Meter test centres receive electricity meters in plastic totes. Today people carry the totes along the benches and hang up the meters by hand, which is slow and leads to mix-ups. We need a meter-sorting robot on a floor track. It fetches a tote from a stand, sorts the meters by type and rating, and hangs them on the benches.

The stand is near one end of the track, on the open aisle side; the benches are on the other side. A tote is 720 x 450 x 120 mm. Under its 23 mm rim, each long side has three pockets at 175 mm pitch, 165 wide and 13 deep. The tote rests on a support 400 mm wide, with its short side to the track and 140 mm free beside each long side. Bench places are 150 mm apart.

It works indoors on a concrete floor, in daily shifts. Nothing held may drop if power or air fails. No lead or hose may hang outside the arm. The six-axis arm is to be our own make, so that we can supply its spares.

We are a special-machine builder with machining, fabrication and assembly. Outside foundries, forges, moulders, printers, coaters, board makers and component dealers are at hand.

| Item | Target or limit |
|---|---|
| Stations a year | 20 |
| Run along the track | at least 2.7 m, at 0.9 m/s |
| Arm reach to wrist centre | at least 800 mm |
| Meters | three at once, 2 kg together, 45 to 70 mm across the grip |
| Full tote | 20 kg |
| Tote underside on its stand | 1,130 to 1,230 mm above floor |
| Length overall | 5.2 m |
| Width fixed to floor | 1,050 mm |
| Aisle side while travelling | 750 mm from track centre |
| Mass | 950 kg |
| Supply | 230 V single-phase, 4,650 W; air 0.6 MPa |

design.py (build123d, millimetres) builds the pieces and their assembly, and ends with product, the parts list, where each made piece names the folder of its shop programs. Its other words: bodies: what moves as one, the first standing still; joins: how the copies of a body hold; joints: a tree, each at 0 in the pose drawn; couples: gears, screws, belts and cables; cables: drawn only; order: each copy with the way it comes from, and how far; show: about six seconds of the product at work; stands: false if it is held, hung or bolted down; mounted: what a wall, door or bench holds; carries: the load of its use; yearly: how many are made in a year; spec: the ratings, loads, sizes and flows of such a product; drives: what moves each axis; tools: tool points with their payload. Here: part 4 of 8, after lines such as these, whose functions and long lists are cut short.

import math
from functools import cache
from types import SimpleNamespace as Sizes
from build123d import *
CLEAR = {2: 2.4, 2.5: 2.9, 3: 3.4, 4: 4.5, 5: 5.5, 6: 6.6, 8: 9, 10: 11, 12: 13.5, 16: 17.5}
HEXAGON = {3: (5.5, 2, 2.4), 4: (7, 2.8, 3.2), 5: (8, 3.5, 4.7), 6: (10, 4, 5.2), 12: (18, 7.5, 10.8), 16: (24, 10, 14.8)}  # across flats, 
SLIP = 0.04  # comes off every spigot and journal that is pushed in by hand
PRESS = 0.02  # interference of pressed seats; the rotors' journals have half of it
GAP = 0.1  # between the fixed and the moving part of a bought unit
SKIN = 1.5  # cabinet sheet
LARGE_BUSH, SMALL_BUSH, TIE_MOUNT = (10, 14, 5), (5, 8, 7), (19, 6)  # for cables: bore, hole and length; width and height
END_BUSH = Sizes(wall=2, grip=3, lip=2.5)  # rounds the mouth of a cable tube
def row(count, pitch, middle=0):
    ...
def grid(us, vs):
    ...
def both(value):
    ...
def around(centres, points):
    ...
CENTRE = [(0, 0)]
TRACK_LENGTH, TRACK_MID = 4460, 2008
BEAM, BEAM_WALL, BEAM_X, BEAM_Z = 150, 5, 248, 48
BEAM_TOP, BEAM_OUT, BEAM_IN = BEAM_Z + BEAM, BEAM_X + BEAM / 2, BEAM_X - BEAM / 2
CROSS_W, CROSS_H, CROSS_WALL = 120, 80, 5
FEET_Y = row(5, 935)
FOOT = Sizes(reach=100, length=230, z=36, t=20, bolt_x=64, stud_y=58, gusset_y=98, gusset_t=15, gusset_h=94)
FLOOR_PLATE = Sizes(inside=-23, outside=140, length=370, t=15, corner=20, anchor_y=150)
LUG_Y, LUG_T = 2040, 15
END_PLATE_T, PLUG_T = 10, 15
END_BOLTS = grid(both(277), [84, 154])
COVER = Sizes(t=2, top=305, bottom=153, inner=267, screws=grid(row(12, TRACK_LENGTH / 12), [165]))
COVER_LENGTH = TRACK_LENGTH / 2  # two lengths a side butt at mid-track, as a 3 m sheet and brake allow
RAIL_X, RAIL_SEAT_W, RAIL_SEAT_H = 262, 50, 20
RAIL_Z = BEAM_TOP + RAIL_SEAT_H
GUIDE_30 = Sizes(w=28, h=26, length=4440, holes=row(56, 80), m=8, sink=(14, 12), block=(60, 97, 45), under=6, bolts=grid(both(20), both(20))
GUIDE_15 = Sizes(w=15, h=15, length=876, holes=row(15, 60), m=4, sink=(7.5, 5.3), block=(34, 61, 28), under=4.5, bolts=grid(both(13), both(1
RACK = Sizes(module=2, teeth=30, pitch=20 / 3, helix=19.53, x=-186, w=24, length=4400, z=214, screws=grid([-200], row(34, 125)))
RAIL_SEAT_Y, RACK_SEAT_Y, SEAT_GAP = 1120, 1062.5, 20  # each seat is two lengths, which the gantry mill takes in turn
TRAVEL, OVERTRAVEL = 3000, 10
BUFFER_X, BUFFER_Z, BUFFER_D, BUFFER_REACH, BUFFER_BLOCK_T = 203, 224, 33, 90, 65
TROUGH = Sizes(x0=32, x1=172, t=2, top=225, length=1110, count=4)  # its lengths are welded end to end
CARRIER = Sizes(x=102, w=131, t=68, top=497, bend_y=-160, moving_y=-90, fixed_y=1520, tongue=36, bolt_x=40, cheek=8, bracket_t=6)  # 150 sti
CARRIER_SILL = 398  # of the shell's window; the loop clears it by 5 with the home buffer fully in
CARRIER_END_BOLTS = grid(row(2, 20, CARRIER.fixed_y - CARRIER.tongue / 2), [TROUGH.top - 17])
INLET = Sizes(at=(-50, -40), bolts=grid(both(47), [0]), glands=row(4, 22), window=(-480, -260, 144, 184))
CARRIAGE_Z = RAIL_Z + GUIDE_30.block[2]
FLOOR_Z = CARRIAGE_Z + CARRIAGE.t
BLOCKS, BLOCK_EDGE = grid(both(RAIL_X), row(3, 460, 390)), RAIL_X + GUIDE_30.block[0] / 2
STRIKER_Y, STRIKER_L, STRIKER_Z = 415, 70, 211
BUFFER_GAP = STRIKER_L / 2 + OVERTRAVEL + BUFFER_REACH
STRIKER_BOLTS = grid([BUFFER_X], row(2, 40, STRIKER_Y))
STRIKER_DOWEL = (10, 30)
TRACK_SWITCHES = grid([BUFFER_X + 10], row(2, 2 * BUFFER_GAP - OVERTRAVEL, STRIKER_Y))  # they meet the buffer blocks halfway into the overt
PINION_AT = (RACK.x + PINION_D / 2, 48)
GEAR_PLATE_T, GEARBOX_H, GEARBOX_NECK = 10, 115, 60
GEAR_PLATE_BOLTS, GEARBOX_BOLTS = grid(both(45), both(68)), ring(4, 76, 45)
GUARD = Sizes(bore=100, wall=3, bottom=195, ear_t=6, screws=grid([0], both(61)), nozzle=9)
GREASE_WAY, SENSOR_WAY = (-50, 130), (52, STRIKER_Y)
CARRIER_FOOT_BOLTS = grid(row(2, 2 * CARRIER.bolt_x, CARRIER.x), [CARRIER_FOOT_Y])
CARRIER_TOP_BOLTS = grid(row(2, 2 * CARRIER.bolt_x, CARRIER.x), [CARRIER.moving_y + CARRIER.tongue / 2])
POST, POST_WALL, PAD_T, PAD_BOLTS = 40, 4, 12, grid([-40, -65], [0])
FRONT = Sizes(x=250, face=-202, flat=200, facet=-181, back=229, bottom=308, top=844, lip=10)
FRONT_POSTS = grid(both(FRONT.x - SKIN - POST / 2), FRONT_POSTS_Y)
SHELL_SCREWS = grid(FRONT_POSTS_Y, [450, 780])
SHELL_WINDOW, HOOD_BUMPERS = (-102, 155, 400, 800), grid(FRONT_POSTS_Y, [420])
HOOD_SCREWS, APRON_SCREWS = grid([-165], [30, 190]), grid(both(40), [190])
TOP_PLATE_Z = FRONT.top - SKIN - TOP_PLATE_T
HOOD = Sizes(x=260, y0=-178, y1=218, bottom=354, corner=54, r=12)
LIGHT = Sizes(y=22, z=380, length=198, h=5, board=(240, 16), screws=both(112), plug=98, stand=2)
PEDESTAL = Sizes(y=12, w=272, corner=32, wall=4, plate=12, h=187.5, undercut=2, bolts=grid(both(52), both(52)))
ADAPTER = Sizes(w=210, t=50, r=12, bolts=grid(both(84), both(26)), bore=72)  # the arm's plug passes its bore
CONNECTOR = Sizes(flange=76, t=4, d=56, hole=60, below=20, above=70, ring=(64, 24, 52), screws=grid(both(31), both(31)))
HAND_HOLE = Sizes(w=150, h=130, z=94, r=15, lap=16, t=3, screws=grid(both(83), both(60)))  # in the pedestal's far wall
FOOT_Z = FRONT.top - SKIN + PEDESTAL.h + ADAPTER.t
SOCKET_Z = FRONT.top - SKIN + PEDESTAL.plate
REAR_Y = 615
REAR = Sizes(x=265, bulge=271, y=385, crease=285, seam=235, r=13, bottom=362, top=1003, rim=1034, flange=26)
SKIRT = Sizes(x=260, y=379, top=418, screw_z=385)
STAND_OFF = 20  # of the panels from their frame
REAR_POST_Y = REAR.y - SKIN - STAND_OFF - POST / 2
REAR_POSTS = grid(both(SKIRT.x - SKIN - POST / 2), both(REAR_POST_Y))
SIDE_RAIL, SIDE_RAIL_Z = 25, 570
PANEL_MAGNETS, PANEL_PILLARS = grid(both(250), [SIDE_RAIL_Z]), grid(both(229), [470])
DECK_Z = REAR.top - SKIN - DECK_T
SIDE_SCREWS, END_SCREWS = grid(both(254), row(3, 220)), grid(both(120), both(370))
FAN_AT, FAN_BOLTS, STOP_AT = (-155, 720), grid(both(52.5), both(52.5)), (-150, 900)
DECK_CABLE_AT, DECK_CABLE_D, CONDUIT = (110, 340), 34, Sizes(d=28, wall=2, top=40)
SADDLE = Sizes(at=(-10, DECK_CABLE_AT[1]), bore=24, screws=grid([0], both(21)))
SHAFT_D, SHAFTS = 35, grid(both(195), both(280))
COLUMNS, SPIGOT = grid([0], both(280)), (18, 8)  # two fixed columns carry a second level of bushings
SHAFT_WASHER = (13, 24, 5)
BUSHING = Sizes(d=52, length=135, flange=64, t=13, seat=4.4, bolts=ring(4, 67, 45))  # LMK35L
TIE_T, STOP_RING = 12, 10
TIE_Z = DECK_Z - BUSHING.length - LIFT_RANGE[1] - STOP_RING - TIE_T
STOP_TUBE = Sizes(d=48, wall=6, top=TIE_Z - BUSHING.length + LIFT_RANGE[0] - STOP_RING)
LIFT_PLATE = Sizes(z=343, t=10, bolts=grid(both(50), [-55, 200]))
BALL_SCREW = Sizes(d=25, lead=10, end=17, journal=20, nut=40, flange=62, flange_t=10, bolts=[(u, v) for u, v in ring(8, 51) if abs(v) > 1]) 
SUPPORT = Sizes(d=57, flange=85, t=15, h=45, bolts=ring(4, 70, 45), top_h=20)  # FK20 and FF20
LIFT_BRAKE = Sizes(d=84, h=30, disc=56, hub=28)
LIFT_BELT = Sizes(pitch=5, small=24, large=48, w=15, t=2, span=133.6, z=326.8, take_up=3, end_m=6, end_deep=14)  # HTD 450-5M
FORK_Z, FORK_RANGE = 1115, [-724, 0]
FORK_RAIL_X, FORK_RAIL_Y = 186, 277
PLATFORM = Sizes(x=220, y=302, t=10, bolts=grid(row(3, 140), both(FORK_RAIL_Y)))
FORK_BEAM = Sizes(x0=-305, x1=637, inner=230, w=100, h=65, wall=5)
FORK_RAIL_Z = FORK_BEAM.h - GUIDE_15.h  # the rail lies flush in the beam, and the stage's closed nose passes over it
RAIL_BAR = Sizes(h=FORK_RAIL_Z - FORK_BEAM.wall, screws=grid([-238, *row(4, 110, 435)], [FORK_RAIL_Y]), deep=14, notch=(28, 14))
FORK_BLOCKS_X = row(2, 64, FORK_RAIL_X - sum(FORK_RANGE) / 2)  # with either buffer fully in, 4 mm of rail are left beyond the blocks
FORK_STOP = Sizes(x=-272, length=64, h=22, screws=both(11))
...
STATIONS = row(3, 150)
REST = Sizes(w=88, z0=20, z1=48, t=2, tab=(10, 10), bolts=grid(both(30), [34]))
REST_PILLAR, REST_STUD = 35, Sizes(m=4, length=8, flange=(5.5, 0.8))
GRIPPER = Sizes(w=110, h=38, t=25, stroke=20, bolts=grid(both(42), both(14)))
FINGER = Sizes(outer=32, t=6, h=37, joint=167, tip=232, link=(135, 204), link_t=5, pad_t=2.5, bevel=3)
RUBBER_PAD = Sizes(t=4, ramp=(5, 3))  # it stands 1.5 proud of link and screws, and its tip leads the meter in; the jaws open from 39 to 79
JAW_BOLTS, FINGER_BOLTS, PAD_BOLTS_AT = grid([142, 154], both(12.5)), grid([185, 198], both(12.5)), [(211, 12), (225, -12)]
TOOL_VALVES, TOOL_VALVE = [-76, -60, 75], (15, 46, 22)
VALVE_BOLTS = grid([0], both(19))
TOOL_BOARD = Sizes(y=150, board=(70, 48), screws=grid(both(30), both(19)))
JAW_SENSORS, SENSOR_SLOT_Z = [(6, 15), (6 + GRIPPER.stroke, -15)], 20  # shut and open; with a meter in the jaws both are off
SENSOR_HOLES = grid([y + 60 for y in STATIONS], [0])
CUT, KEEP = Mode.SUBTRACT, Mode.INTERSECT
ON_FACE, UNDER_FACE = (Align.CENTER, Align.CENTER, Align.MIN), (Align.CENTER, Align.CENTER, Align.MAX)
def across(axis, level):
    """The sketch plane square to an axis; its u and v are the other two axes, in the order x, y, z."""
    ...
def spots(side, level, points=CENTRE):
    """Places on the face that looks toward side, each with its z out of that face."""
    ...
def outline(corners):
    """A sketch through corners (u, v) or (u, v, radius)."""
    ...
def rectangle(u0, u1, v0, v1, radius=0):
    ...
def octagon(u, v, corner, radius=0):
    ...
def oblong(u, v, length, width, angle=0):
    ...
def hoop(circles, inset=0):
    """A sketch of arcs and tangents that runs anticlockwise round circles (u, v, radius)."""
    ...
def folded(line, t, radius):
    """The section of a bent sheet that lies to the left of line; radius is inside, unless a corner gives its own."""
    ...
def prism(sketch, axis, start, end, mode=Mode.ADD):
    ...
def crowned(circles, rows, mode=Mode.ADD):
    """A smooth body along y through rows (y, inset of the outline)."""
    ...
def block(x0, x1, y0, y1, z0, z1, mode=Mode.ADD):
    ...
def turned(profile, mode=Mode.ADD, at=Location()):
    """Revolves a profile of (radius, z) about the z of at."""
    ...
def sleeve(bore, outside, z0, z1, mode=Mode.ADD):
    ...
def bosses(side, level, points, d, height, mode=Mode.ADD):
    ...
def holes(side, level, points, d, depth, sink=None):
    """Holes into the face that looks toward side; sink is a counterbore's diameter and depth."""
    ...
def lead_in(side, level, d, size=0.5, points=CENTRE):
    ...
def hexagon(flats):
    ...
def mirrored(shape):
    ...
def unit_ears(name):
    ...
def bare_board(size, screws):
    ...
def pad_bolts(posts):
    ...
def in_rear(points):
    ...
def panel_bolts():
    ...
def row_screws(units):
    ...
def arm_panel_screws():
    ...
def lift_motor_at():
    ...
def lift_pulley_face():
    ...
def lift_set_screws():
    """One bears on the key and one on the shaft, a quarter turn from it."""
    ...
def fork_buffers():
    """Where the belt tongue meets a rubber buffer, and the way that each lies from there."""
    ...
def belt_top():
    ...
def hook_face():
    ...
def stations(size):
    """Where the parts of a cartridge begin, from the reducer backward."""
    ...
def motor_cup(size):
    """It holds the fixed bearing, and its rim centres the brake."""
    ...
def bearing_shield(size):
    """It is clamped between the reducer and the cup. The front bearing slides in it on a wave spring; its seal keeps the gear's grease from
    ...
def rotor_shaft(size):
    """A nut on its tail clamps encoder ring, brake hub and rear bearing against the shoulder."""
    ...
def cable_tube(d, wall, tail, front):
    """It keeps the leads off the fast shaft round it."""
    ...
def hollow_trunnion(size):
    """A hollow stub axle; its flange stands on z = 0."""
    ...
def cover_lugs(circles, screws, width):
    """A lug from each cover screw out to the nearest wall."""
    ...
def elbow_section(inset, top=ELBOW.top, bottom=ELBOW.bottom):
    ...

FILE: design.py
def make_elbow_cover():
    rows = [(0, 0, ELBOW.top - 4, ELBOW.bottom), (-10, 0.5, ELBOW.top - 9, ELBOW.bottom + 3), (8 - ELBOW.cover, 5, 48, -26), (-ELBOW.cover, 12, 42, -28)]
    with BuildPart() as hollow:
        loft([across("x", max(x, 2.5 - ELBOW.cover)) * elbow_section(inset + 2.8, top, bottom) for x, inset, top, bottom in rows], ruled=True)
        for u, v in ELBOW.screws:
            prism(oblong(1.1 * u, v, 22, 13), "x", -ELBOW.cover, 0, CUT)
    with BuildPart() as cover:
        loft([across("x", x) * elbow_section(inset, top, bottom) for x, inset, top, bottom in rows], ruled=True)
        bosses("-z", COVER_BOSSES.top, COVER_BOSSES.at, COVER_BOSSES.d, 16)
        add(hollow.part, mode=CUT)
        holes("-x", -ELBOW.cover, ELBOW.screws, CLEAR[4], ELBOW.cover, (8, ELBOW.cover - 5))
        for u, v in ELBOW.screws[::2]:  # the lower screws' wells open to the side where the skin runs out
            prism(oblong(u + math.copysign(8, u), v, 24, 8), "x", -ELBOW.cover, -14, CUT)
    return cover.part


def make_collar():
    """It carries and shrouds the J4 reducer; z = 0 lies on the elbow."""
    r, spigot, seat, top = COLLAR.d / 2, (COLLAR.spigot - SLIP) / 2, WIDE_17.d / 2, COLLAR.floor + WIDE_17.length - 1.5
    with BuildPart() as collar:
        turned([(spigot - 2.5, -3), (spigot - 0.5, -3), (spigot, -2.5), (spigot, 0), (r, 0), (r, top - 0.5), (r - 0.5, top), (r - 4, top), (r - 4, COLLAR.floor + 3),
                (seat + 0.5, COLLAR.floor + 3), (seat, COLLAR.floor + 2.5), (seat, COLLAR.floor), (spigot - 2.5, COLLAR.floor)])
        holes("-z", 0, WIDE_17.bolts, CLEAR[WIDE_17.m], COLLAR.floor)
        holes("-z", 0, [(0, J4_SPAN)], J4_SHAFT_HOLE, COLLAR.floor)
    return collar.part


# ---------------------------------------------------------------- arm: forearm and wrist
def wrist_gap(near, far, crotch):
    return outline([(crotch, -near, 12), (500, -near), (500, far), (crotch, far, 12)])


@cache
def forearm_form():
    root = J4_OUTPUT - STOCK - 2
    with BuildPart() as form:
        crowned(FORE_OUTLINE, [(y, FORE.crown * (y / FORE.rim) ** 2) for y in (-FORE.rim - STOCK, 0, FORE.rim + STOCK)])
        turned([(0, root - 1), (FORE.r, root - 1), (FORE.r, 270), (0, 270)], at=spots("+x", 0)[0])
        prism(outline([(root + 1.3, 60), (root, 0), (root + 1.3, -60), (0, -60), (0, 60)]), "y", -60, 60, CUT)  # draft
        for size, sides in ((FORE_BOSSES, [("+z", 42)]), (FORE_STUDS, [("+z", 42), ("-z", -42)])):
            for side, level in sides:
                with Locations(spots(side, level, size.at)):
                    Cone(size.d / 2 + 1, size.d / 2, size.top - abs(level), align=ON_FACE)
    return form.part


@cache
def forearm_skin():
    with BuildPart() as skin:
        add(forearm_form())
        prism(wrist_gap(FORE.gap, FORE.gap, FORE.crotch), "z", -60, 60, CUT)
    return skin.part


@cache
def forearm_room():
    motor = FOREARM - J5_SPAN
    with BuildPart() as room:
        prism(hoop(FORE_OUTLINE, FORE.crown + 4), "y", *both(FORE.rim + STOCK))
        prism(wrist_gap(1.5 - FORE.near_seat, J5_SEAT + 1.5, FORE.crotch - 6), "z", -60, 60, CUT)
        block(motor - 36, 400, J5_SEAT - 6, J5_SEAT + 1.5, -60, 60, CUT)  # the motor's wall
        bosses("+x", J4_OUTPUT + FORE.wall + 1.6, CENTRE, 2 * (FORE.r - 6.5), motor - 39 - J4_OUTPUT - FORE.wall)
        for s in both(1):
            for lug in cover_lugs(FORE_OUTLINE, FORE_COVER_SCREWS, 9):
                prism(lug, "y", s * 37, s * (FORE.rim + STOCK), CUT)
        bosses("+x", J4_OUTPUT - 6, CENTRE, 19, 20)
        bosses("+x", FORE.crotch - 8, CENTRE, FORE.plug, 10)  # the way to the J4 screws
    return room.part


def make_forearm():
    j5, motor = [(FOREARM, 0)], [(FOREARM - J5_SPAN, 0)]
    with BuildPart() as forearm:
        add(forearm_skin())
        add(forearm_room(), mode=CUT)
        block(J4_OUTPUT - 0.6, 500, *both(FORE.rim), -60, 60, KEEP)
        holes("-x", J4_OUTPUT - 1, CENTRE, 23, FORE.wall + 3, (WIDE_17.out + SLIP, 1))
        holes("-x", J4_OUTPUT + FORE.wall, CENTRE, 38, 3)
        holes("-x", J4_OUTPUT, WIDE_17.out_bolts, CLEAR[WIDE_17.out_m], FORE.wall)
        holes("+y", J5_SEAT + 3, j5, SIZE_17.nose[0] + 1, 14, (SIZE_17.d, 3))
        holes("+y", J5_SEAT, around(j5, SIZE_17.bolts), SIZE_17.m, J5_SEAT - FORE.gap)
        holes("+y", J5_SEAT + 3, motor, 74, 3)
        prism(rectangle(motor[0][0] - 40, motor[0][0] + 23, -22, 22, 5), "y", J5_SEAT - 7, J5_SEAT + 3, CUT)
        holes("+y", J5_SEAT, around(motor, [(v, u) for u, v in MOTOR_PLATE_BOLTS]), 4, 6)
        holes("-y", FORE.near_seat - 3, j5, WRIST_TRUNNION.spigot, 11, (WRIST_TRUNNION.flange[0] + 2, 3))
        lead_in("-y", FORE.near_seat, WRIST_TRUNNION.spigot, points=j5)
        holes("-y", FORE.near_seat, around(j5, WRIST_TRUNNION.bolts), WRIST_TRUNNION.m, -FORE.near_seat - FORE.gap)
        holes("+z", FORE_BOSSES.top, FORE_BOSSES.at, 4, 6)  # equipment holes
        holes("+y", FORE.rim, FORE_COVER_SCREWS, 3, 8)
        holes("-y", -FORE.rim, FORE_COVER_SCREWS, 3, 8)
    return forearm.part


@cache
def make_far_forearm_cover():
    top = FORE_COVER_ROWS[-1][0]
    with BuildPart() as hollow:
        crowned(FORE_OUTLINE, [(y, FORE.crown + inset) for y, inset in FORE_COVER_ROOM])
        for lug in cover_lugs(FORE_OUTLINE, FORE_COVER_SCREWS, 10):
            prism(lug, "y", -1, top, CUT)
    with BuildPart() as cover:
        crowned(FORE_OUTLINE, [(y, FORE.crown + inset) for y, inset in FORE_COVER_ROWS])
        add(hollow.part, mode=CUT)
        for x in FORE_PADS_X:
            prism(oblong(x, 0, 38, 18, 90), "y", top - 1, top + 2.5)
        holes("+y", top + 2.5, grid(FORE_PADS_X, both(10)), 4.2, 3.5)
        holes("+y", top, FORE_COVER_SCREWS, CLEAR[3], top, (6.5, top - 6.5))
    return cover.part


def make_near_forearm_cover():
    return mirrored(make_far_forearm_cover())


def make_blanking_plug(d=FORE.plug, length=6, squeeze=0.5):
    with BuildPart() as plug:
        turned([(0, 0), (d / 2 + squeeze, 0), (d / 2 + squeeze, -length), (d / 2 - length / 2, -length), (d / 2 - length / 2, -2), (0, -2)])
    return plug.part


def wrist_front():
    return J6_OUTPUT + stations(SIZE_14).seat


def wrist_outline():
    with BuildSketch() as side:
        add(hoop([(0, 0, WRIST.r), (wrist_front(), 0, WRIST.half + 0.5)]))
        add(rectangle(-WRIST.r - 1, wrist_front(), *both(WRIST.r + 1)), mode=KEEP)
    return side.face()


def make_wrist():
    front, (_, outside, width) = wrist_front(), WRIST_TRUNNION.bearing
    with BuildPart() as wrist:
        prism(wrist_outline(), "y", *both(WRIST.half))
        fillet([e for f in wrist.faces().filter_by(Axis.Y) for e in f.edges() if e.center().X < front - 1], WRIST.edge)
        holes("+x", front, CENTRE, SIZE_14.cup, front - WRIST.back)
        lead_in("+x", front, SIZE_14.cup)
        holes("+x", front, SIZE_14.bolts, SIZE_14.m, 10)
        holes("+y", WRIST.half, CENTRE, SIZE_17.out + SLIP, WRIST.half - WRIST.face, (SIZE_17.nose[0] + 2, 1))
        holes("+y", WRIST.face, SIZE_17.out_bolts, CLEAR[SIZE_17.out_m], WRIST.face)
        holes("-y", 0, SIZE_17.out_bolts, 8.2, WRIST.seat)
        holes("-y", -WRIST.half, CENTRE, outside - 4, WRIST.half, (outside - PRESS, width))
        lead_in("-y", -WRIST.half, outside)
    return wrist.part


def make_tool_flange():
    """A rim centres it on the reducer's output, two diamond pins drive it, and its screws' heads lie below the recess."""
    r, recess, t = TOOL_FLANGE.d / 2, TOOL_FLANGE.recess[0], TOOL_FLANGE.t
    bore, pilot, rim, seat = J6_TUBE.d / 2 + 0.25, (SIZE_14.out + SLIP) / 2, -TOOL_FLANGE.pilot, TOOL_FLANGE.seat
    with BuildPart() as flange:
        turned([(bore, 0), (pilot, 0), (pilot, rim), (r, rim), (r, t - 0.5), (r - 0.5, t), (recess / 2 + 0.3, t), (recess / 2, t - 0.3), (recess / 2, seat), (bore, seat)])
        holes("+z", seat, SIZE_14.out_bolts, CLEAR[SIZE_14.out_m], seat)
        holes("+z", t, TOOL_FLANGE.bolts + TOOL_FLANGE.dowel, 5, 8)
        holes("+z", t, SIZE_14.dowels, SIZE_14.dowel, t)
    return flange.part


# ---------------------------------------------------------------- gripper
def make_tool_spool():
    """A cup round the rotary joint; the gripper comes off it by four screws from behind."""
    spigot, deep, front, size = (TOOL_FLANGE.recess[0] - SLIP) / 2, TOOL_FLANGE.recess[1], TOOL_PLATE_X, SPOOL
    with BuildPart() as spool:
        turned([(size.bore / 2, -deep), (spigot - 0.3, -deep), (spigot, 0.3 - deep), (spigot, 0), (size.waist / 2, 0), (size.waist / 2, front - size.head_t),
                (size.head / 2, front - size.head_t), (size.head / 2, front), (size.room / 2, front), (size.room / 2, size.foot_t), (size.bore / 2, size.foot_t)])
        holes("+z", size.foot_t, TOOL_FLANGE.bolts, CLEAR[5], size.foot_t)
        holes("+z", size.foot_t, TOOL_FLANGE.dowel, DOWEL, size.foot_t)
        holes("+z", front, SPOOL_BOLTS, CLEAR[5], size.head_t)
        holes("+x", size.waist, size.outlet, size.bush[1], size.waist)
        holes("-x", -size.head, [(0, front - size.head_t / 2)], 3, size.head)
    return spool.part


def make_rotary_joint():
    """It passes air and the tool's leads across J6, so that nothing twists; a set screw holds its flange in the spool."""
    with BuildPart() as housing:
        sleeve(0, ROTARY.d, ROTARY.body, TOOL_PLATE_X)
        sleeve(0, SPOOL.room - SLIP, TOOL_PLATE_X - SPOOL.head_t, TOOL_PLATE_X)
        sleeve(0, ROTARY.stem + GAP, ROTARY.body, ROTARY.body + 4, CUT)
        sleeve(0, ROTARY.stem + 6 + GAP, ROTARY.body + 4 - GAP / 2, TOOL_PLATE_X - 8 + GAP / 2, CUT)
    return housing.part


def make_rotary_joint_stem():
    """Its plastic socket is pushed onto the J6 tube."""
    with BuildPart() as stem:
        sleeve(0, ROTARY.stem, ROTARY.start, ROTARY.body + 4)
        sleeve(0, ROTARY.stem + 6, ROTARY.body + 4, TOOL_PLATE_X - 8)
        sleeve(0, J6_TUBE.d - ROTARY.squeeze, ROTARY.start, ROTARY.socket, CUT)
    return stem.part


def shroud_inside():
    return octagon(SHROUD.y - SHROUD.t - 0.3, SHROUD.z - SHROUD.t, SHROUD.corner, 2)


def rest_bolts():
    return [(y + u, s * v) for y in STATIONS for s in both(1) for u, v in REST.bolts]


def tool_plate_taps():
    return (around(grid(STATIONS, [0]), GRIPPER.bolts) + BACK_POSTS
            + around(grid(TOOL_VALVES, [0]), VALVE_BOLTS) + around([(TOOL_BOARD.y, 0)], TOOL_BOARD.screws))


def make_tool_plate():
    t = TOOL_PLATE_T
    with BuildPart() as plate:
        prism(shroud_inside(), "z", 0, t)
        holes("+z", t, CENTRE, ROTARY.d + 3, t)
        holes("+z", t, SPOOL_BOLTS, 5, t)
        holes("+z", t, tool_plate_taps(), 3, t)
        holes("+z", t, rest_bolts(), CLEAR[REST_STUD.m], t)
        holes("+z", t, grid([y - 40 for y in STATIONS], [0]), 14, t)  # round the grippers' ports
        holes("+z", t, SENSOR_HOLES, SMALL_BUSH[1], t)
        for y, z in grid(both(STATIONS[0]), both(34)):
            prism(oblong(y, z, 46, 18), "z", 0, t, CUT)
        for side, s in (("+y", 1), ("-y", -1)):
            holes(side, s * (SHROUD.z - SHROUD.t), [(y, t / 2) for x, y in SHROUD.screws], 3, 7)
    return plate.part


def make_shroud_half():
    y, z, c = SHROUD.y, SHROUD.z, SHROUD.corner
    with BuildPart() as half:
        prism(folded([(y - c, z), (c - y, z), (-y, z - c), (-y, c - z), (c - y - 1, 1 - z)], SHROUD.t, SHROUD.t), "x", SHROUD.x0, SHROUD.x1)
        holes("+z", z, SHROUD.screws, CLEAR[3], SHROUD.t)
    return half.part


def make_tool_back():
    with BuildPart() as back:
        prism(octagon(SHROUD.y - 1.5, SHROUD.z - 1.5, SHROUD.corner, 2), "z", 0, SHROUD.t)
        holes("+z", SHROUD.t, CENTRE, SPOOL.head + 2, SHROUD.t)
        holes("+z", SHROUD.t, BACK_POSTS, CLEAR[3], SHROUD.t)
    return back.part


def make_meter_rest():
    """It stands clear of the tool plate on two pillars; their studs are welded to its back, so that its face stays smooth."""
    half, (reach, high) = REST.w / 2, REST.tab
    side = [(half + reach, REST.z0, 1), (half + reach, REST.z0 + high, 1), (half, REST.z0 + high, 1), (half, REST.z1, 1)]
    with BuildPart() as rest:
        prism(outline(side + [(-u, v, r) for u, v, r in side[::-1]]), "z", 0, REST.t)
    return rest.part


def make_rest_pillar():
    with BuildPart() as pillar:
        prism(hexagon(HEXAGON[REST_STUD.m][0]), "z", 0, REST_PILLAR)
        Hole(REST_STUD.m / 2)
    return pillar.part


def make_gripper_body():
    with BuildPart() as body:
        Box(GRIPPER.w, GRIPPER.h, GRIPPER.t, align=ON_FACE)
        for s in both(1):
            u0, u1 = s * (FINGER.outer - 16), s * (FINGER.outer + GRIPPER.stroke)
            block(u0, u1, *both(5 + GAP / 2), 12, GRIPPER.t, CUT)
            block(u0, u1, *both(9 + GAP / 2), 12 - GAP / 2, 19 + GAP / 2, CUT)
        block(*both(FINGER.outer), *both(5 + GAP / 2), 12 - GAP / 2, 19 + GAP / 2, CUT)
        holes("+z", GRIPPER.t, GRIPPER.bolts, CLEAR[3], GRIPPER.t, (6, GRIPPER.t - 5))
        holes("+x", GRIPPER.w / 2, [(v, SENSOR_SLOT_Z) for u, v in JAW_SENSORS], SLOT_SENSOR[0], GRIPPER.w)
    return body.part


def make_gripper_jaw():
    out, inner = FINGER.outer, FINGER.outer - FINGER.t
    with BuildPart() as jaw:
        block(out - 16, out, -9, 9, 12, 19)
        block(16.5 - out, out - 16, 0.5, 5, 12, 19)  # rack
        block(out - 16, out, -5, 5, 19, GRIPPER.t + 4)
        block(inner, out, *both(FINGER.h / 2), GRIPPER.t + 1, FINGER.joint - TOOL_FACE - 0.5)
        holes("+x", out, [(v, x - TOOL_FACE) for x, v in JAW_BOLTS], CLEAR[3], FINGER.t, (6, 3))
    return jaw.part


def make_finger_link():
    with BuildPart() as link:
        prism(rectangle(*FINGER.link, *both(FINGER.h / 2), 2), "z", 0, FINGER.link_t)
        holes("+z", FINGER.link_t, JAW_BOLTS + FINGER_BOLTS, 3, FINGER.link_t)
    return link.part


def make_finger():
    with BuildPart() as finger:
        prism(outline([(FINGER.joint, 0), (FINGER.tip, 0), (FINGER.tip, FINGER.t - FINGER.bevel), (FINGER.tip - FINGER.bevel, FINGER.t), (FINGER.joint, FINGER.t)]), "y", *both(FINGER.h / 2))
        holes("+z", FINGER.t, FINGER_BOLTS, CLEAR[3], FINGER.t, (6.5, 3))
        holes("+z", FINGER.t, PAD_BOLTS_AT, 3, FINGER.t)
    return finger.part


def pad_outline():
    return rectangle(FINGER.link[1] + 0.5, FINGER.tip, *both(FINGER.h / 2), 1)


def pad_section():
    start, (along, deep) = FINGER.link[1] + 0.5, RUBBER_PAD.ramp
    return [(start, 0), (FINGER.tip - along, 0), (FINGER.tip, deep), (FINGER.tip, RUBBER_PAD.t), (start, RUBBER_PAD.t)]


def make_pad_plate():
    with BuildPart() as plate:
        prism(pad_outline(), "z", 0, FINGER.pad_t)
        holes("-z", 0, PAD_BOLTS_AT, CLEAR[3], FINGER.pad_t)
    return plate.part


def make_finger_pad():
    with BuildPart() as pad:
        prism(outline(pad_section()), "y", *both(FINGER.h / 2))
        holes("-z", 0, PAD_BOLTS_AT, 6.5, RUBBER_PAD.t)
    return pad.part


# ---------------------------------------------------------------- pieces that come in several sizes
def make_light_board():
    return bare_board(LIGHT.board, grid(LIGHT.screws, [0]))


def make_interface_board():
    return bare_board(INTERFACE.board, INTERFACE.screws)


def make_trunnion():
    return hollow_trunnion(TRUNNION)


def make_wrist_trunnion():
    return hollow_trunnion(WRIST_TRUNNION)


def make_size_32_motor_cup():
    return motor_cup(SIZE_32)


def make_size_32_bearing_shield():
    return bearing_shield(SIZE_32)


def make_size_32_rotor_shaft():
    return rotor_shaft(SIZE_32)


def make_size_25_motor_cup():
    return motor_cup(SIZE_25)


def make_size_25_bearing_shield():
    return bearing_shield(SIZE_25)


def make_size_25_rotor_shaft():
    return rotor_shaft(SIZE_25)


def make_size_14_motor_cup():
    return motor_cup(SIZE_14)


def make_size_14_bearing_shield():
    return bearing_shield(SIZE_14)


def make_size_14_rotor_shaft():
    return rotor_shaft(SIZE_14)


def tube_ends(tail):
    """The J1 and J4 tubes are bonded into their output flanges, and stand out at both ends for a bush."""
    return tail - END_BUSH.grip - 1, END_BUSH.grip + 1


def j1_tube_ends():
    return tube_ends(stations(SIZE_32).end)


def j4_tube_ends():
    return tube_ends(-J4_PULLEY_Z - WRIST_BELT.w / 2 - 1)


def make_j1_cable_tube():
    return cable_tube(SIZE_32.out_bore, TUBE_WALL, *j1_tube_ends())


def make_j4_cable_tube():
    return cable_tube(WIDE_17.out_bore, TUBE_WALL, *j4_tube_ends())


def make_j6_cable_tube():
    return cable_tube(J6_TUBE.d, J6_TUBE.wall, stations(SIZE_14).end - TUBE_HOLDER.seat, TOOL_FLANGE.t + ROTARY.socket)


def make_tool_board():
    return bare_board(TOOL_BOARD.board, TOOL_BOARD.screws)


# ---------------------------------------------------------------- where every copy sits
def on(frames, places):
    frames, places = [f if isinstance(f, list) else [f] for f in (frames, places)]
    return [frame * place for frame in frames for place in places]


def facing_x(x, y=0, z=0):
    return spots("+x", x, [(y, z)])[0]


HALF_TURN, FLIP = Rot(0, 0, 180), Rot(180, 0, 0)
TRACK = Pos(0, TRACK_MID, 0)
TRACK_SIDES = [TRACK, TRACK * HALF_TURN]
TRACK_END = TRACK * Pos(0, -TRACK_LENGTH / 2, 0)
FEET = on(TRACK_SIDES, [Pos(BEAM_OUT, y, 0) for y in FEET_Y])
STUDS, ANCHORS = grid([FOOT.bolt_x], both(FOOT.stud_y)), grid([FOOT.bolt_x], both(FLOOR_PLATE.anchor_y))
RAILS = on(TRACK, spots("+z", RAIL_Z, grid(both(RAIL_X), [0])))
BUFFERS = [Pos(BUFFER_X, STRIKER_Y - BUFFER_GAP, BUFFER_Z), Pos(BUFFER_X, STRIKER_Y + TRAVEL + BUFFER_GAP, BUFFER_Z) * HALF_TURN]
INLET_AT = TRACK * Pos(*INLET.at, BEAM_Z + CROSS_H)
TRACK_GEAR = Pos(*PINION_AT, FLOOR_Z + GEAR_PLATE_T)
TRACK_SERVO = TRACK_GEAR * Pos(0, 0, GEARBOX_H) * Rot(0, 0, 90) * FLIP
CABINET = Pos(0, REAR_Y, 0)
CABINET_SIDES = [CABINET, CABINET * HALF_TURN]
PEDESTAL_AT = Pos(0, PEDESTAL.y, FRONT.top - SKIN)
PEDESTAL_COVER = PEDESTAL_AT * HALF_TURN * facing_x(PEDESTAL.w / 2, 0, HAND_HOLE.z)
SOCKET = Pos(0, 0, SOCKET_Z)
LIGHT_AT = facing_x(FRONT.x, LIGHT.y, LIGHT.z)
ARM_PANEL_AT = spots("-y", FRONT_POSTS[1][1] - POST / 2, [(0, ARM_PANEL_Z)])[0]
INTERFACE_AT = CABINET * spots("-x", -PANEL.x, [INTERFACE.at])[0]
EARTH_BAR_AT = CABINET * facing_x(PANEL.x + EARTH_BAR.washer[2], *EARTH_BAR.at)
LIFT_TOP = LIFT_PLATE.z + LIFT_PLATE.t
LIFT_SERVO = CABINET * Pos(0, LIFT_BELT.span, LIFT_TOP) * HALF_TURN * FLIP
LIFT_PULLEY = LIFT_SERVO * Pos(0, 0, LIFT_TOP - LIFT_BELT.z)
BUSHINGS = on(CABINET, spots("+z", DECK_Z, SHAFTS) + spots("+z", TIE_Z, COLUMNS))
FORK = CABINET * Pos(0, 0, FORK_Z)
FORK_RAILS = on(FORK, [Pos(0, y, FORK_RAIL_Z) * Rot(0, 0, -90) for y in both(FORK_RAIL_Y)])
FORK_BLOCKS = on(FORK_RAILS, [Pos(0, x, 0) for x in FORK_BLOCKS_X])
FORK_STOPS = on(FORK, [Pos(FORK_STOP.x, y, FORK_BEAM.h) for y in both(FORK_RAIL_Y)])
SHAFT_AT, IDLER_AT = [(FORK_BELT.x, FORK_BELT.z)], [(FORK_BELT.x + FORK_BELT.span, FORK_BELT.z)]
FORK_GEAR_AT = FORK * Pos(FORK_BELT.x, FORK_BEAM.inner + FORK_BEAM.w, FORK_BELT.z) * Rot(0, 180, 0)
FORK_SERVO = FORK_GEAR_AT * facing_x(-FORK_GEAR.reach, FORK_GEAR.axis) * Rot(0, 0, -90)
CLAMPS = on(FORK * Pos(CLAMP.x, 0, belt_top()), [turn * Pos(0, CLAMP.y, 0) for turn in (Location(), HALF_TURN)])
HOOK_UNITS = on(FORK, [Pos(x, 0, 0) * turn for turn in (Location(), HALF_TURN) for x in HOOKS_X])
HOOKS = on(HOOK_UNITS, spots("-y", hook_face(), [(0, HOOK_Z)]))
HOOK_GUIDES = [unit * Pos(s * rod, HOOK_GUIDE.y0 + HOOK_GUIDE.bush[2] / 2, HOOK_Z) * turn
               for unit, rod in zip(HOOK_UNITS, 2 * HOOK.rods) for s, turn in ((1, Location()), (-1, HALF_TURN))]
FORK_BUFFERS = on(FORK, [Pos(x, y, FORK_BEAM.h - FORK_BEAM.wall) * Rot(0, 0, 90 - 90 * way) for y in both(CLAMP.y) for x, way in fork_buffers()])

ARM = Pos(0, 0, FOOT_Z)
J2 = ARM * Pos(J2_X, 0, J2_Z)
J3 = J2 * Pos(0, 0, UPPER_ARM)
J4 = J3 * Pos(0, 0, J4_OFFSET)
J5 = J4 * Pos(FOREARM, 0, 0)
TOOL = J5 * Pos(J5_TO_FLANGE, 0, 0)
CARTRIDGES = {"Size 32": (SIZE_32, [ARM * Pos(0, 0, BASE.deck) * FLIP, *on(J2, spots("+y", LEG.pad))]),
              "Size 25": (SIZE_25, on(J3, spots("+y", LEG.pad))), "Size 14": (SIZE_14, [J5 * facing_x(J6_OUTPUT)])}
BELT_UNITS = [J4 * facing_x(J4_OUTPUT), *on(J5, spots("-y", WRIST.face))]
J4_PULLEY_Z, J5_PULLEY_Z = J4_OUTPUT - J4_BELT_X, J5_BELT_Y - WRIST.face
WRIST_SERVOS = [J4 * facing_x(J4_MOTOR_X, 0, J4_SPAN) * HALF_TURN, J5 * spots("+y", J5_SEAT, [(-J5_SPAN, 0)])[0] * Rot(0, 0, 90)]
INPUT_PULLEYS = [at * Pos(0, 0, -z) for at, z in zip(BELT_UNITS, (J4_PULLEY_Z, J5_PULLEY_Z))]
MOTOR_PULLEYS = [at * Pos(0, 0, z) for at, z in zip(WRIST_SERVOS, (J4_BELT_X - J4_MOTOR_X, J5_BELT_Y - J5_SEAT))]
TRUNNIONS, J5_TRUNNION = on([J2, J3], spots("-y", -LEG.seat)), on(J5, spots("-y", FORE.near_seat))
TOOL_PLATE = TOOL * facing_x(TOOL_PLATE_X)
GRIPPERS = [TOOL * facing_x(TOOL_FACE, y) for y in STATIONS]
RESTS = on(GRIPPERS, on(Pos(0, 0, REST_PILLAR + REST_STUD.flange[1]), [Location(), HALF_TURN]))
FINGERS = on(TOOL, [Pos(0, y, 0) * turn * spots("+y", FINGER.outer - FINGER.t)[0] for y in STATIONS for turn in (Location(), FLIP)])
TOOL_BOARD_AT = TOOL_PLATE * spots("-z", 0, [(TOOL_BOARD.y, 0)])[0]


def outward(posts, z=0):
    return [Pos(x, y, z) * Rot(0, 0, 0 if x > 0 else 180) for x, y in posts]


def fork_sides(level, points, way=1):
    """The same places on the far and the near fork arm, looking outward (or inward)."""
    return on(FORK, spots("+y" if way > 0 else "-y", level, points) + spots("-y" if way > 0 else "+y", -level, points))


def both_arms(points):
    return [(x, s * y) for s in both(1) for x, y in points]


def on_ports(k):
    """Each cylinder's front or rear port, turned toward the middle of its stage."""
    return on(FORK, [Pos(x, y, PORT_Z) * Rot(0, 0, 180 * (x > TOTE.x)) for x, y in both_arms(grid(HOOKS_X, [HOOK_CYLINDER.ports[k]]))])


def radial(z, points):
    """Places whose x points away from the middle."""
    return [Pos(x, y, z) * Rot(0, 0, math.degrees(math.atan2(y, x))) for x, y in points]


def output_pins(k):
    return [at for size, frames in (CARTRIDGES["Size 32"], CARTRIDGES["Size 25"]) for at in on(frames, radial(-DOWEL_REACH, [size.dowels[k]]))]


def tube_mouths(frame, tail, front):
    return on(frame, spots("-z", tail) + spots("+z", front))

def unit_places(name):
    return on(CABINET, spots("-x", -PANEL.x, [at for n, *at in DRIVE_ROW if n == name]) + spots("+x", PANEL.x, [at for n, *at in SWITCH_ROW if n == name]))


LIMIT_SWITCHES = (spots("-z", CARRIAGE_Z, TRACK_SWITCHES) + on(CABINET, spots("-x", REAR_POSTS[0][0] - POST / 2, grid([REAR_POST_Y], LIFT_SWITCH_Z)))
                  + on(FORK, on(spots("+y", FORK_BEAM.inner + FORK_BEAM.w, FORK_SWITCHES), Rot(0, 0, 90))))
TOTE_SENSOR = on(FORK, spots("+z", 0, [TOTE_SWITCH]))
HOSE_BRANCHES, SENSOR_BOXES = [on(FORK, spots("+z", BAR_TOP, both_arms(points))) for points in (BRANCHES, [SENSOR_BOX.at])]
FORK_PULLEYS = on(fork_sides(FORK_BELT.y, SHAFT_AT), HALF_TURN)
EARTH_STUDS = {cover: spots(side, level, [at])[0] for cover, side, level, at in (
    ("Skirt-1", "-x", SKIRT.x - SKIN, (EARTH_STUD.y, EARTH_STUD.skirt_z)), ("Skirt-2", "+x", SKIN - SKIRT.x, (EARTH_STUD.y, EARTH_STUD.skirt_z)),
    ("Near side panel-1", "-x", REAR.bulge - SKIN, (EARTH_STUD.y, EARTH_STUD.side_z)), ("Far side panel-1", "+x", SKIN - REAR.bulge, (EARTH_STUD.y, EARTH_STUD.side_z)),
    ("Outer end panel-1", "-y", REAR_Y + REAR.y - SKIN, (170, 450)), ("Inner end panel-1", "+y", REAR_Y - REAR.y + SKIN, (150, 600)),
    ("Top sheet-1", "-z", REAR.top, (85, EARTH_STUD.y)),
    ("Front shell-1", "+y", FRONT.face + SKIN, (170, EARTH_STUD.front_z)), ("Hood-1", "-x", HOOD.x - SKIN, (45, EARTH_STUD.front_z)))}
TIE_MOUNTS = (on(FORK, spots("+y", FORK_BEAM.inner + FORK_BEAM.w, grid([0, 280], [FORK_LEADS_Z])))
              + on(J2, spots("-y", -LEG.floor, [(-24, 75), (-38, 330)])))

PLACES = {
    "Track beam": on(TRACK_SIDES, Pos(BEAM_X, 0, 0)),
    "Cross member": on(TRACK, spots("+z", BEAM_Z, grid([0], FEET_Y))),
    "Beam plug": on(TRACK_END, [Pos(BEAM_X, 0, BEAM_Z + BEAM / 2), Pos(-BEAM_X, PLUG_T, BEAM_Z + BEAM / 2) * HALF_TURN]),
    "Rail seat": on(RAILS, [Pos(0, y, -RAIL_SEAT_H) for y in both(RAIL_SEAT_Y)]),
    "Rack seat": on(TRACK, [Pos(0, y, BEAM_TOP) for y in both(RACK_SEAT_Y)]),
    "Foot plate": on(FEET, Pos(0, 0, FOOT.z)),
    "Gusset": on(FEET, spots("+z", FOOT.z + FOOT.t, grid([0], both(FOOT.gusset_y)))),
    "Lifting lug": on(TRACK_SIDES, spots("+z", 0, grid([BEAM_OUT], both(LUG_Y)))),
    "Buffer block": BUFFERS,
    "Trough": on(TRACK, [Pos(0, y, 0) for y in row(TROUGH.count, TROUGH.length, TROUGH.length / 2)]),
    "Floor plate": FEET,
    "Floor anchor": on(FEET, spots("+z", 65, ANCHORS)),
    "Anchor nut": on(FEET, spots("+z", FLOOR_PLATE.t, ANCHORS)),
    "Anchor lock nut": on(FEET, spots("+z", FLOOR_PLATE.t + HEXAGON[16][2], ANCHORS)),
    "Foot stud": on(FEET, spots("+z", 105, STUDS)),
    "Lower foot nut": on(FEET, spots("+z", FOOT.z - HEXAGON[12][2], STUDS)),
    "Upper foot nut": on(FEET, spots("+z", FOOT.z + FOOT.t, STUDS)),
    "Levelling bolt": on(FEET, Pos(FOOT.bolt_x, 0, FLOOR_PLATE.t + 80)),
    "End plate": [TRACK_END],
    "End plate screw": on(TRACK_END, spots("-y", -END_PLATE_T, END_BOLTS)),
    "Track cover": on(TRACK_SIDES, [Pos(0, y, 0) for y in row(2, COVER_LENGTH)]),
    "Track cover screw": on(TRACK_SIDES, spots("+x", BEAM_OUT + COVER.t, COVER.screws)),
    "Track rail": RAILS,
    "Rail screw": on(RAILS, spots("+z", GUIDE_30.h - GUIDE_30.sink[1], grid([0], GUIDE_30.holes))),
    "Rack": on(TRACK, Pos(RACK.x, 0, RACK.z)),
    "Rack screw": on(TRACK, spots("+z", RACK.z + RACK.w - 7, RACK.screws)),
    "Buffer": on(BUFFERS, spots("+y", 0)),
    "Buffer nut": on(BUFFERS, spots("+y", 0) + spots("-y", -BUFFER_BLOCK_T)),
    "Inlet box": [INLET_AT],
    "Cable carrier": [Pos(CARRIER.x, 0, 0)],
    "Carrier end": [Location()],
    "Inlet screw": on(INLET_AT, spots("+z", 4, INLET.bolts)),
    "Trough screw": spots("-x", TROUGH.x0 - CARRIER.cheek, CARRIER_END_BOLTS),
    "Track block": spots("+z", RAIL_Z, BLOCKS),
    "Carriage plate": [Pos(0, 0, CARRIAGE_Z)],
    "Pinion guard": [Pos(*PINION_AT, 0)],
    "Guard screw": spots("-z", CARRIAGE_Z - GUARD.ear_t, around([PINION_AT], GUARD.screws)),
    "Large cable bush": spots("-z", CARRIAGE_Z, [GREASE_WAY, SENSOR_WAY]) + on(FORK, spots("-z", 0, [BEAM_CABLE_AT])),
    "Block screw": spots("+z", FLOOR_Z, around(BLOCKS, GUIDE_30.bolts)),
    "Striker": [Pos(BUFFER_X, STRIKER_Y, CARRIAGE_Z)],
    "Striker screw": spots("-z", STRIKER_Z, STRIKER_BOLTS),
    "Striker dowel": [Pos(BUFFER_X, STRIKER_Y, CARRIAGE_Z - STRIKER_DOWEL[1] / 2)],
    "Limit switch": LIMIT_SWITCHES,
    "Tote sensor": TOTE_SENSOR,
    "Switch screw": on(LIMIT_SWITCHES + TOTE_SENSOR, spots("+z", 5, SWITCH_BOLTS)),
    "Gearbox plate": [Pos(*PINION_AT, FLOOR_Z)],
    "Gearbox plate screw": on(TRACK_GEAR, spots("+z", 0, GEAR_PLATE_BOLTS)),
    "Track gearbox": [TRACK_GEAR],
    "Track gearbox output": [TRACK_GEAR],
    "Track gearbox input": [TRACK_GEAR * Rot(0, 0, 90)],
    "Track gearbox screw": on(TRACK_GEAR, spots("-z", -GEAR_PLATE_T, GEARBOX_BOLTS)),
    "Pinion": [Pos(*PINION_AT, RACK.z)],
    "Pinion washer": [Pos(*PINION_AT, RACK.z - 3)],
    "Pinion screw": spots("-z", RACK.z - 3, [PINION_AT]),
    "Track servo": [TRACK_SERVO],
    "Track servo rotor": [TRACK_SERVO],
    "Track servo screw": on(TRACK_SERVO, spots("-z", -SERVO_80.flange, SERVO_80.bolts)),
    "Grease pump": [Pos(*PUMP_AT, FLOOR_Z)],
    "Carrier bracket": [Pos(0, 0, FLOOR_Z)],
    "Carrier bracket screw": spots("+z", FLOOR_Z + CARRIER.bracket_t, CARRIER_FOOT_BOLTS),
    "Carrier screw": spots("+z", CARRIER.top - CARRIER.t + 4, CARRIER_TOP_BOLTS),
    "Post pad": outward(FRONT_POSTS + in_rear(REAR_POSTS), FLOOR_Z) + outward(in_rear(REAR_POSTS), DECK_Z - PAD_T),
    "Frame screw": spots("+z", FLOOR_Z + PAD_T, pad_bolts(FRONT_POSTS + in_rear(REAR_POSTS))),
    "Front post": outward(FRONT_POSTS),
    "Frame plate": [Pos(0, 0, TOP_PLATE_Z)],
    "Front shell": [Location()],
    "Sill lip": [Pos(CARRIER.x, FRONT.face + SKIN, CARRIER_SILL)],
    "Shell screw": spots("+x", FRONT.x, SHELL_SCREWS) + spots("-x", -FRONT.x, SHELL_SCREWS),
    "Hood": [Location()],
    "Hood apron": [Pos(0, 0, FRONT.top)],
    "Hood screw": spots("+z", FRONT.top, HOOD_SCREWS + APRON_SCREWS),
    "Hood bumper": spots("+x", FRONT.x, HOOD_BUMPERS) + spots("-x", -FRONT.x, HOOD_BUMPERS),
    "Light lens": [Pos(HOOD.x, LIGHT.y, LIGHT.z)],
    "Light board": [LIGHT_AT * Pos(0, 0, LIGHT.stand)],
    "Light board spacer": on(LIGHT_AT, spots("+z", 0, grid(LIGHT.screws, [0]))),
    "Light board screw": on(LIGHT_AT, spots("+z", LIGHT.stand + BOARD_T, grid(LIGHT.screws, [0]))),
    "Light board nut": on(LIGHT_AT, spots("-z", -SKIN, grid(LIGHT.screws, [0]))),
    "Pedestal wall": [PEDESTAL_AT],
    "Pedestal hatch wall": [PEDESTAL_AT * HALF_TURN],
    "Pedestal floor": [PEDESTAL_AT],
    "Pedestal top": [PEDESTAL_AT * Pos(0, 0, PEDESTAL.h - PEDESTAL.plate)],
    "Pedestal screw": on(PEDESTAL_AT, spots("+z", PEDESTAL.plate, PEDESTAL.bolts)),
    "Pedestal cover": [PEDESTAL_COVER],
    "Pedestal cover screw": on(PEDESTAL_COVER, spots("+z", HAND_HOLE.t, HAND_HOLE.screws)),
    "Adapter": [PEDESTAL_AT * Pos(0, 0, PEDESTAL.h)],
    "Adapter screw": on(PEDESTAL_AT, spots("+z", PEDESTAL.h + ADAPTER.t - 12, ADAPTER.bolts)),
    "Arm connector": [SOCKET],
    "Connector screw": on(SOCKET, spots("+z", CONNECTOR.t, CONNECTOR.screws)),
    "Rear post": outward(in_rear(REAR_POSTS)),
    "Side rail": on(CABINET_SIDES, Pos(REAR.bulge - SKIN - STAND_OFF - SIDE_RAIL / 2, 0, SIDE_RAIL_Z)),
    "Skirt": CABINET_SIDES,
    "Skirt screw": on(CABINET_SIDES, spots("+x", SKIRT.x, grid(both(REAR_POST_Y), [SKIRT.screw_z]))),
    "Near side panel": [CABINET],
    "Far side panel": [CABINET * HALF_TURN],
    "Inner end panel": [CABINET * HALF_TURN],
    "Edge guard": [CABINET * HALF_TURN],
    "Outer end panel": [CABINET],
    "Panel magnet": on(CABINET_SIDES, spots("-x", REAR.bulge - SKIN, PANEL_MAGNETS)),
    "Panel pillar": on(CABINET_SIDES, spots("+y", REAR_POST_Y + POST / 2, PANEL_PILLARS)),
    "End panel screw": on(CABINET_SIDES, spots("+y", REAR.y, PANEL_PILLARS)),
    "Top sheet": [CABINET * Pos(0, 0, REAR.top)],
    "Top rim": on(CABINET_SIDES, Pos(0, 0, REAR.top + SKIN)),
    "Top screw": on(CABINET, spots("+z", REAR.top + SKIN, SIDE_SCREWS + END_SCREWS)),
    "Shaft wiper": on(CABINET, spots("+z", REAR.top, SHAFTS)),
    "Cable grommet": on(CABINET, spots("+z", REAR.top, [DECK_CABLE_AT])),
    "Fan": on(CABINET_SIDES, spots("-y", REAR.y - SKIN, [FAN_AT])),
    "Fan screw": on(CABINET_SIDES, spots("+y", REAR.y, around([FAN_AT], FAN_BOLTS))),
    "Stop button": on(CABINET, spots("+y", REAR.y, [STOP_AT])),
    "Stop nut": on(CABINET, spots("-y", REAR.y - SKIN, [STOP_AT])),
    "Drive panel": [CABINET],
    "Switch panel": [CABINET],
    "Panel screw": spots("+z", FLOOR_Z + PANEL.t, panel_bolts()),
    "Panel stay": on(CABINET_SIDES, spots("+x", PANEL.x, PANEL.stays)),
    "Panel stay screw": on(CABINET_SIDES, spots("+x", PANEL.x + PANEL_STAY + SIDE_RAIL, PANEL.stays)),
    "Panel tie mount": on(CABINET_SIDES, spots("+x", PANEL.x, PANEL_TIES)),
    "Earth bar": [EARTH_BAR_AT],
    "Earth washer": on(EARTH_BAR_AT, spots("-z", 0, EARTH_BAR.screws) + spots("+z", EARTH_BAR.w, EARTH_BAR.screws)),
    "Earth screw": on(EARTH_BAR_AT, spots("+z", EARTH_BAR.w + EARTH_BAR.washer[2], EARTH_BAR.screws)),
    "Earth stud": list(EARTH_STUDS.values()),
    "Earth stud nut": on(list(EARTH_STUDS.values()), Pos(0, 0, EARTH_STUD.flange[1])),
    "Arm panel": [ARM_PANEL_AT],
    "Arm panel screw": on(ARM_PANEL_AT, spots("+z", PANEL.t, arm_panel_screws())),
    "Arm drive": [ARM_PANEL_AT * Pos(0, 0, PANEL.t)],
    "Servo drive": unit_places("Servo drive"),
    "Braking resistor": unit_places("Braking resistor"),
    "Power supply": unit_places("Power supply"),
    "PLC": unit_places("PLC"),
    "Terminal strip": unit_places("Terminal strip"),
    "Breaker": unit_places("Breaker"),
    "Supply breaker": unit_places("Supply breaker"),
    "Arm breaker": unit_places("Arm breaker"),
    "Drive breaker": unit_places("Drive breaker"),
    "Contactor": unit_places("Contactor"),
    "Safety relay": unit_places("Safety relay"),
    "Valve block": unit_places("Valve block"),
    "Drive panel screw": on(CABINET, spots("-x", -PANEL.x - 3, row_screws(DRIVE_ROW))),
    "Switch panel screw": on(CABINET, spots("+x", PANEL.x + 3, row_screws(SWITCH_ROW))),
    "Arm drive screw": on(ARM_PANEL_AT, spots("+z", PANEL.t + 3, unit_ears("Arm drive"))),
    "Pump screw": spots("+z", FLOOR_Z + 3, around([PUMP_AT], unit_ears("Grease pump"))),
    "Interface board": [INTERFACE_AT * Pos(0, 0, INTERFACE.stand)],
    "Board pillar": on(INTERFACE_AT, spots("+z", 0, INTERFACE.screws)) + on(TOOL_BOARD_AT, spots("+z", 0, TOOL_BOARD.screws)),
    "Board screw": on(INTERFACE_AT, spots("+z", INTERFACE.stand + BOARD_T, INTERFACE.screws)) + on(TOOL_BOARD_AT, spots("+z", INTERFACE.stand + BOARD_T, TOOL_BOARD.screws)),
    "Deck": [CABINET * Pos(0, 0, DECK_Z)],
    "Deck screw": on(CABINET, spots("-z", DECK_Z - PAD_T, pad_bolts(REAR_POSTS))),
    "Cable saddle": on(CABINET, spots("-z", DECK_Z, [SADDLE.at])),
    "Saddle screw": on(CABINET, spots("-z", DECK_Z - 4, around([SADDLE.at], SADDLE.screws))),
    "Ball bushing": BUSHINGS,
    "Bushing screw": on(BUSHINGS, spots("-z", -BUSHING.seat, BUSHING.bolts)),
    "Lift plate": [CABINET * Pos(0, 0, LIFT_PLATE.z)],
    "Lift spacer": on(CABINET, spots("+z", FLOOR_Z, LIFT_PLATE.bolts)),
    "Lift plate screw": on(CABINET, spots("+z", LIFT_TOP, LIFT_PLATE.bolts)),
    "Thrust bearing": [CABINET * Pos(0, 0, LIFT_TOP)],
    "Thrust bearing inner ring": [CABINET * Pos(0, 0, LIFT_TOP)],
    "Lift lock nut": on(CABINET, spots("-z", LIFT_TOP)),
    "Top bearing": [CABINET * Pos(0, 0, DECK_Z - LIFT_BRAKE.h) * FLIP],
    "Top bearing inner ring": [CABINET * Pos(0, 0, DECK_Z - LIFT_BRAKE.h - SUPPORT.top_h)],
    "Support screw": on(CABINET, spots("+z", LIFT_TOP + SUPPORT.t, SUPPORT.bolts)),
    "Lift brake": [CABINET * Pos(0, 0, DECK_Z)],
    "Lift brake disc": [CABINET * Pos(0, 0, DECK_Z)],
    "Top bearing screw": on(CABINET, spots("-z", DECK_Z - LIFT_BRAKE.h - SUPPORT.t, SUPPORT.bolts)),
    "Ball screw": [CABINET],
    "Ball nut": [CABINET * Pos(0, 0, TIE_Z)],
    "Ball nut screw": on(CABINET, spots("-z", TIE_Z - BALL_SCREW.flange_t, BALL_SCREW.bolts)),
    "Lift servo": [LIFT_SERVO],
    "Lift servo rotor": [LIFT_SERVO],
    "Lift servo screw": on(LIFT_SERVO, spots("-z", -SERVO_80.flange, SERVO_80.bolts)),
    "Lift servo nut": on(LIFT_SERVO, spots("+z", LIFT_PLATE.t, SERVO_80.bolts)),
    "Lift motor pulley": [LIFT_PULLEY],
    "Lift key": [LIFT_SERVO],
    "Lift set screw": on(LIFT_PULLEY, lift_set_screws()),
    "Lift screw pulley": [CABINET * Pos(0, 0, LIFT_BELT.z)],
    "Lift pulley washer": on(CABINET, spots("-z", lift_pulley_face(), CENTRE + lift_motor_at())),
    "Lift pulley screw": on(CABINET, spots("-z", lift_pulley_face() - 3, CENTRE + lift_motor_at())),
    "Lift belt": [CABINET * Pos(0, 0, LIFT_BELT.z) * Rot(0, 0, 90)],
    "Tie plate": [CABINET * Pos(0, 0, TIE_Z)],
    "Lift conduit": [CABINET * Pos(*DECK_CABLE_AT, 0)],
    "Conduit bush": on(CABINET, spots("-z", TIE_Z - END_BUSH.grip - 1, [DECK_CABLE_AT]) + spots("+z", FORK_Z - CONDUIT.top, [DECK_CABLE_AT])),
    "Lift shaft": on(CABINET, spots("+z", TIE_Z + TIE_T, SHAFTS)),
    "Lift column": on(CABINET, spots("+z", FLOOR_Z, COLUMNS)),
    "Lift stop ring": on(CABINET, spots("+z", TIE_Z + TIE_T, SHAFTS)),
    "Lift stop tube": on(CABINET, spots("+z", FLOOR_Z, COLUMNS)),
    "Lower stop ring": on(CABINET, spots("+z", STOP_TUBE.top, COLUMNS)),
    "Lift shaft washer": on(CABINET, spots("-z", TIE_Z, SHAFTS) + spots("+z", FORK_Z, SHAFTS)),
    "Lift shaft screw": on(CABINET, spots("-z", TIE_Z - SHAFT_WASHER[2], SHAFTS) + spots("+z", FORK_Z + SHAFT_WASHER[2], SHAFTS)),
    "Platform": [FORK],
    "Far fork beam": [FORK],
    "Near fork beam": [FORK],
    "Rail bar": on(FORK, spots("+z", FORK_BEAM.wall, both_arms([(0, FORK_RAIL_Y)]))),
    "Rail bar screw": on(FORK, spots("-z", 0, both_arms(RAIL_BAR.screws))),
    "Fork beam screw": on(FORK, spots("-z", -PLATFORM.t, PLATFORM.bolts)),
    "Beam cap": on(FORK, [at for side, x in (("-x", FORK_BEAM.x0), ("+x", FORK_BEAM.x1)) for at in spots(side, x, grid(both(FORK_BEAM.inner + FORK_BEAM.w / 2), [FORK_BEAM.h / 2]))]),
    "Fork rail": on(FORK_RAILS, Pos(0, FORK_RAIL_X, 0)),
    "Fork rail screw": on(FORK_RAILS, spots("+z", GUIDE_15.h - GUIDE_15.sink[1], grid([0], [FORK_RAIL_X + u for u in GUIDE_15.holes]))),
    "Fork stop": FORK_STOPS,
    "Fork stop screw": on(FORK_STOPS, spots("+z", 4, grid(FORK_STOP.screws, [0]))),
    "Fork buffer": FORK_BUFFERS,
    "Fork buffer screw": on(FORK_BUFFERS, spots("+z", FORK_BEAM.wall, FORK_BUFFER.screws)),
    "Cross shaft": [FORK * Pos(FORK_BELT.x, 0, FORK_BELT.z) * Rot(0, 180, 0)],
    "Shaft bearing outer ring": fork_sides(FORK_BEAM.inner - CROSS_BEARING_FLANGE[1], SHAFT_AT),
    "Shaft bearing inner ring": fork_sides(FORK_BEAM.inner - CROSS_BEARING_FLANGE[1], SHAFT_AT),
    "Fork pulley": FORK_PULLEYS,
    "Pulley set screw": on(FORK_PULLEYS, spots("+x", CROSS_SHAFT_D / 2 - SHAFT_FLAT + 5, [(0, PULLEY_HUB.screw)])),
    "Idler stud": fork_sides(FORK_BEAM.inner + FORK_BEAM.wall, IDLER_AT),
    "Idler wheel": fork_sides(FORK_BELT.y, IDLER_AT),
    "Idler screw": fork_sides(FORK_BEAM.inner, IDLER_AT, -1),
    "Fork belt": fork_sides(FORK_BELT.y, SHAFT_AT),
    "Fork gearbox": [FORK_GEAR_AT],
    "Fork gearbox output": on(FORK_GEAR_AT, spots("+y", 0)),
    "Fork gearbox input": [FORK_SERVO],
    "Fork gearbox screw": on(FORK_GEAR_AT, spots("+y", 8, FORK_GEAR_BOLTS)),
    "Fork servo": [FORK_SERVO],
    "Fork servo rotor": [FORK_SERVO],
    "Fork servo screw": on(FORK_SERVO, spots("-z", -SERVO_60.flange, SERVO_60.bolts)),
    "Fork block": FORK_BLOCKS,
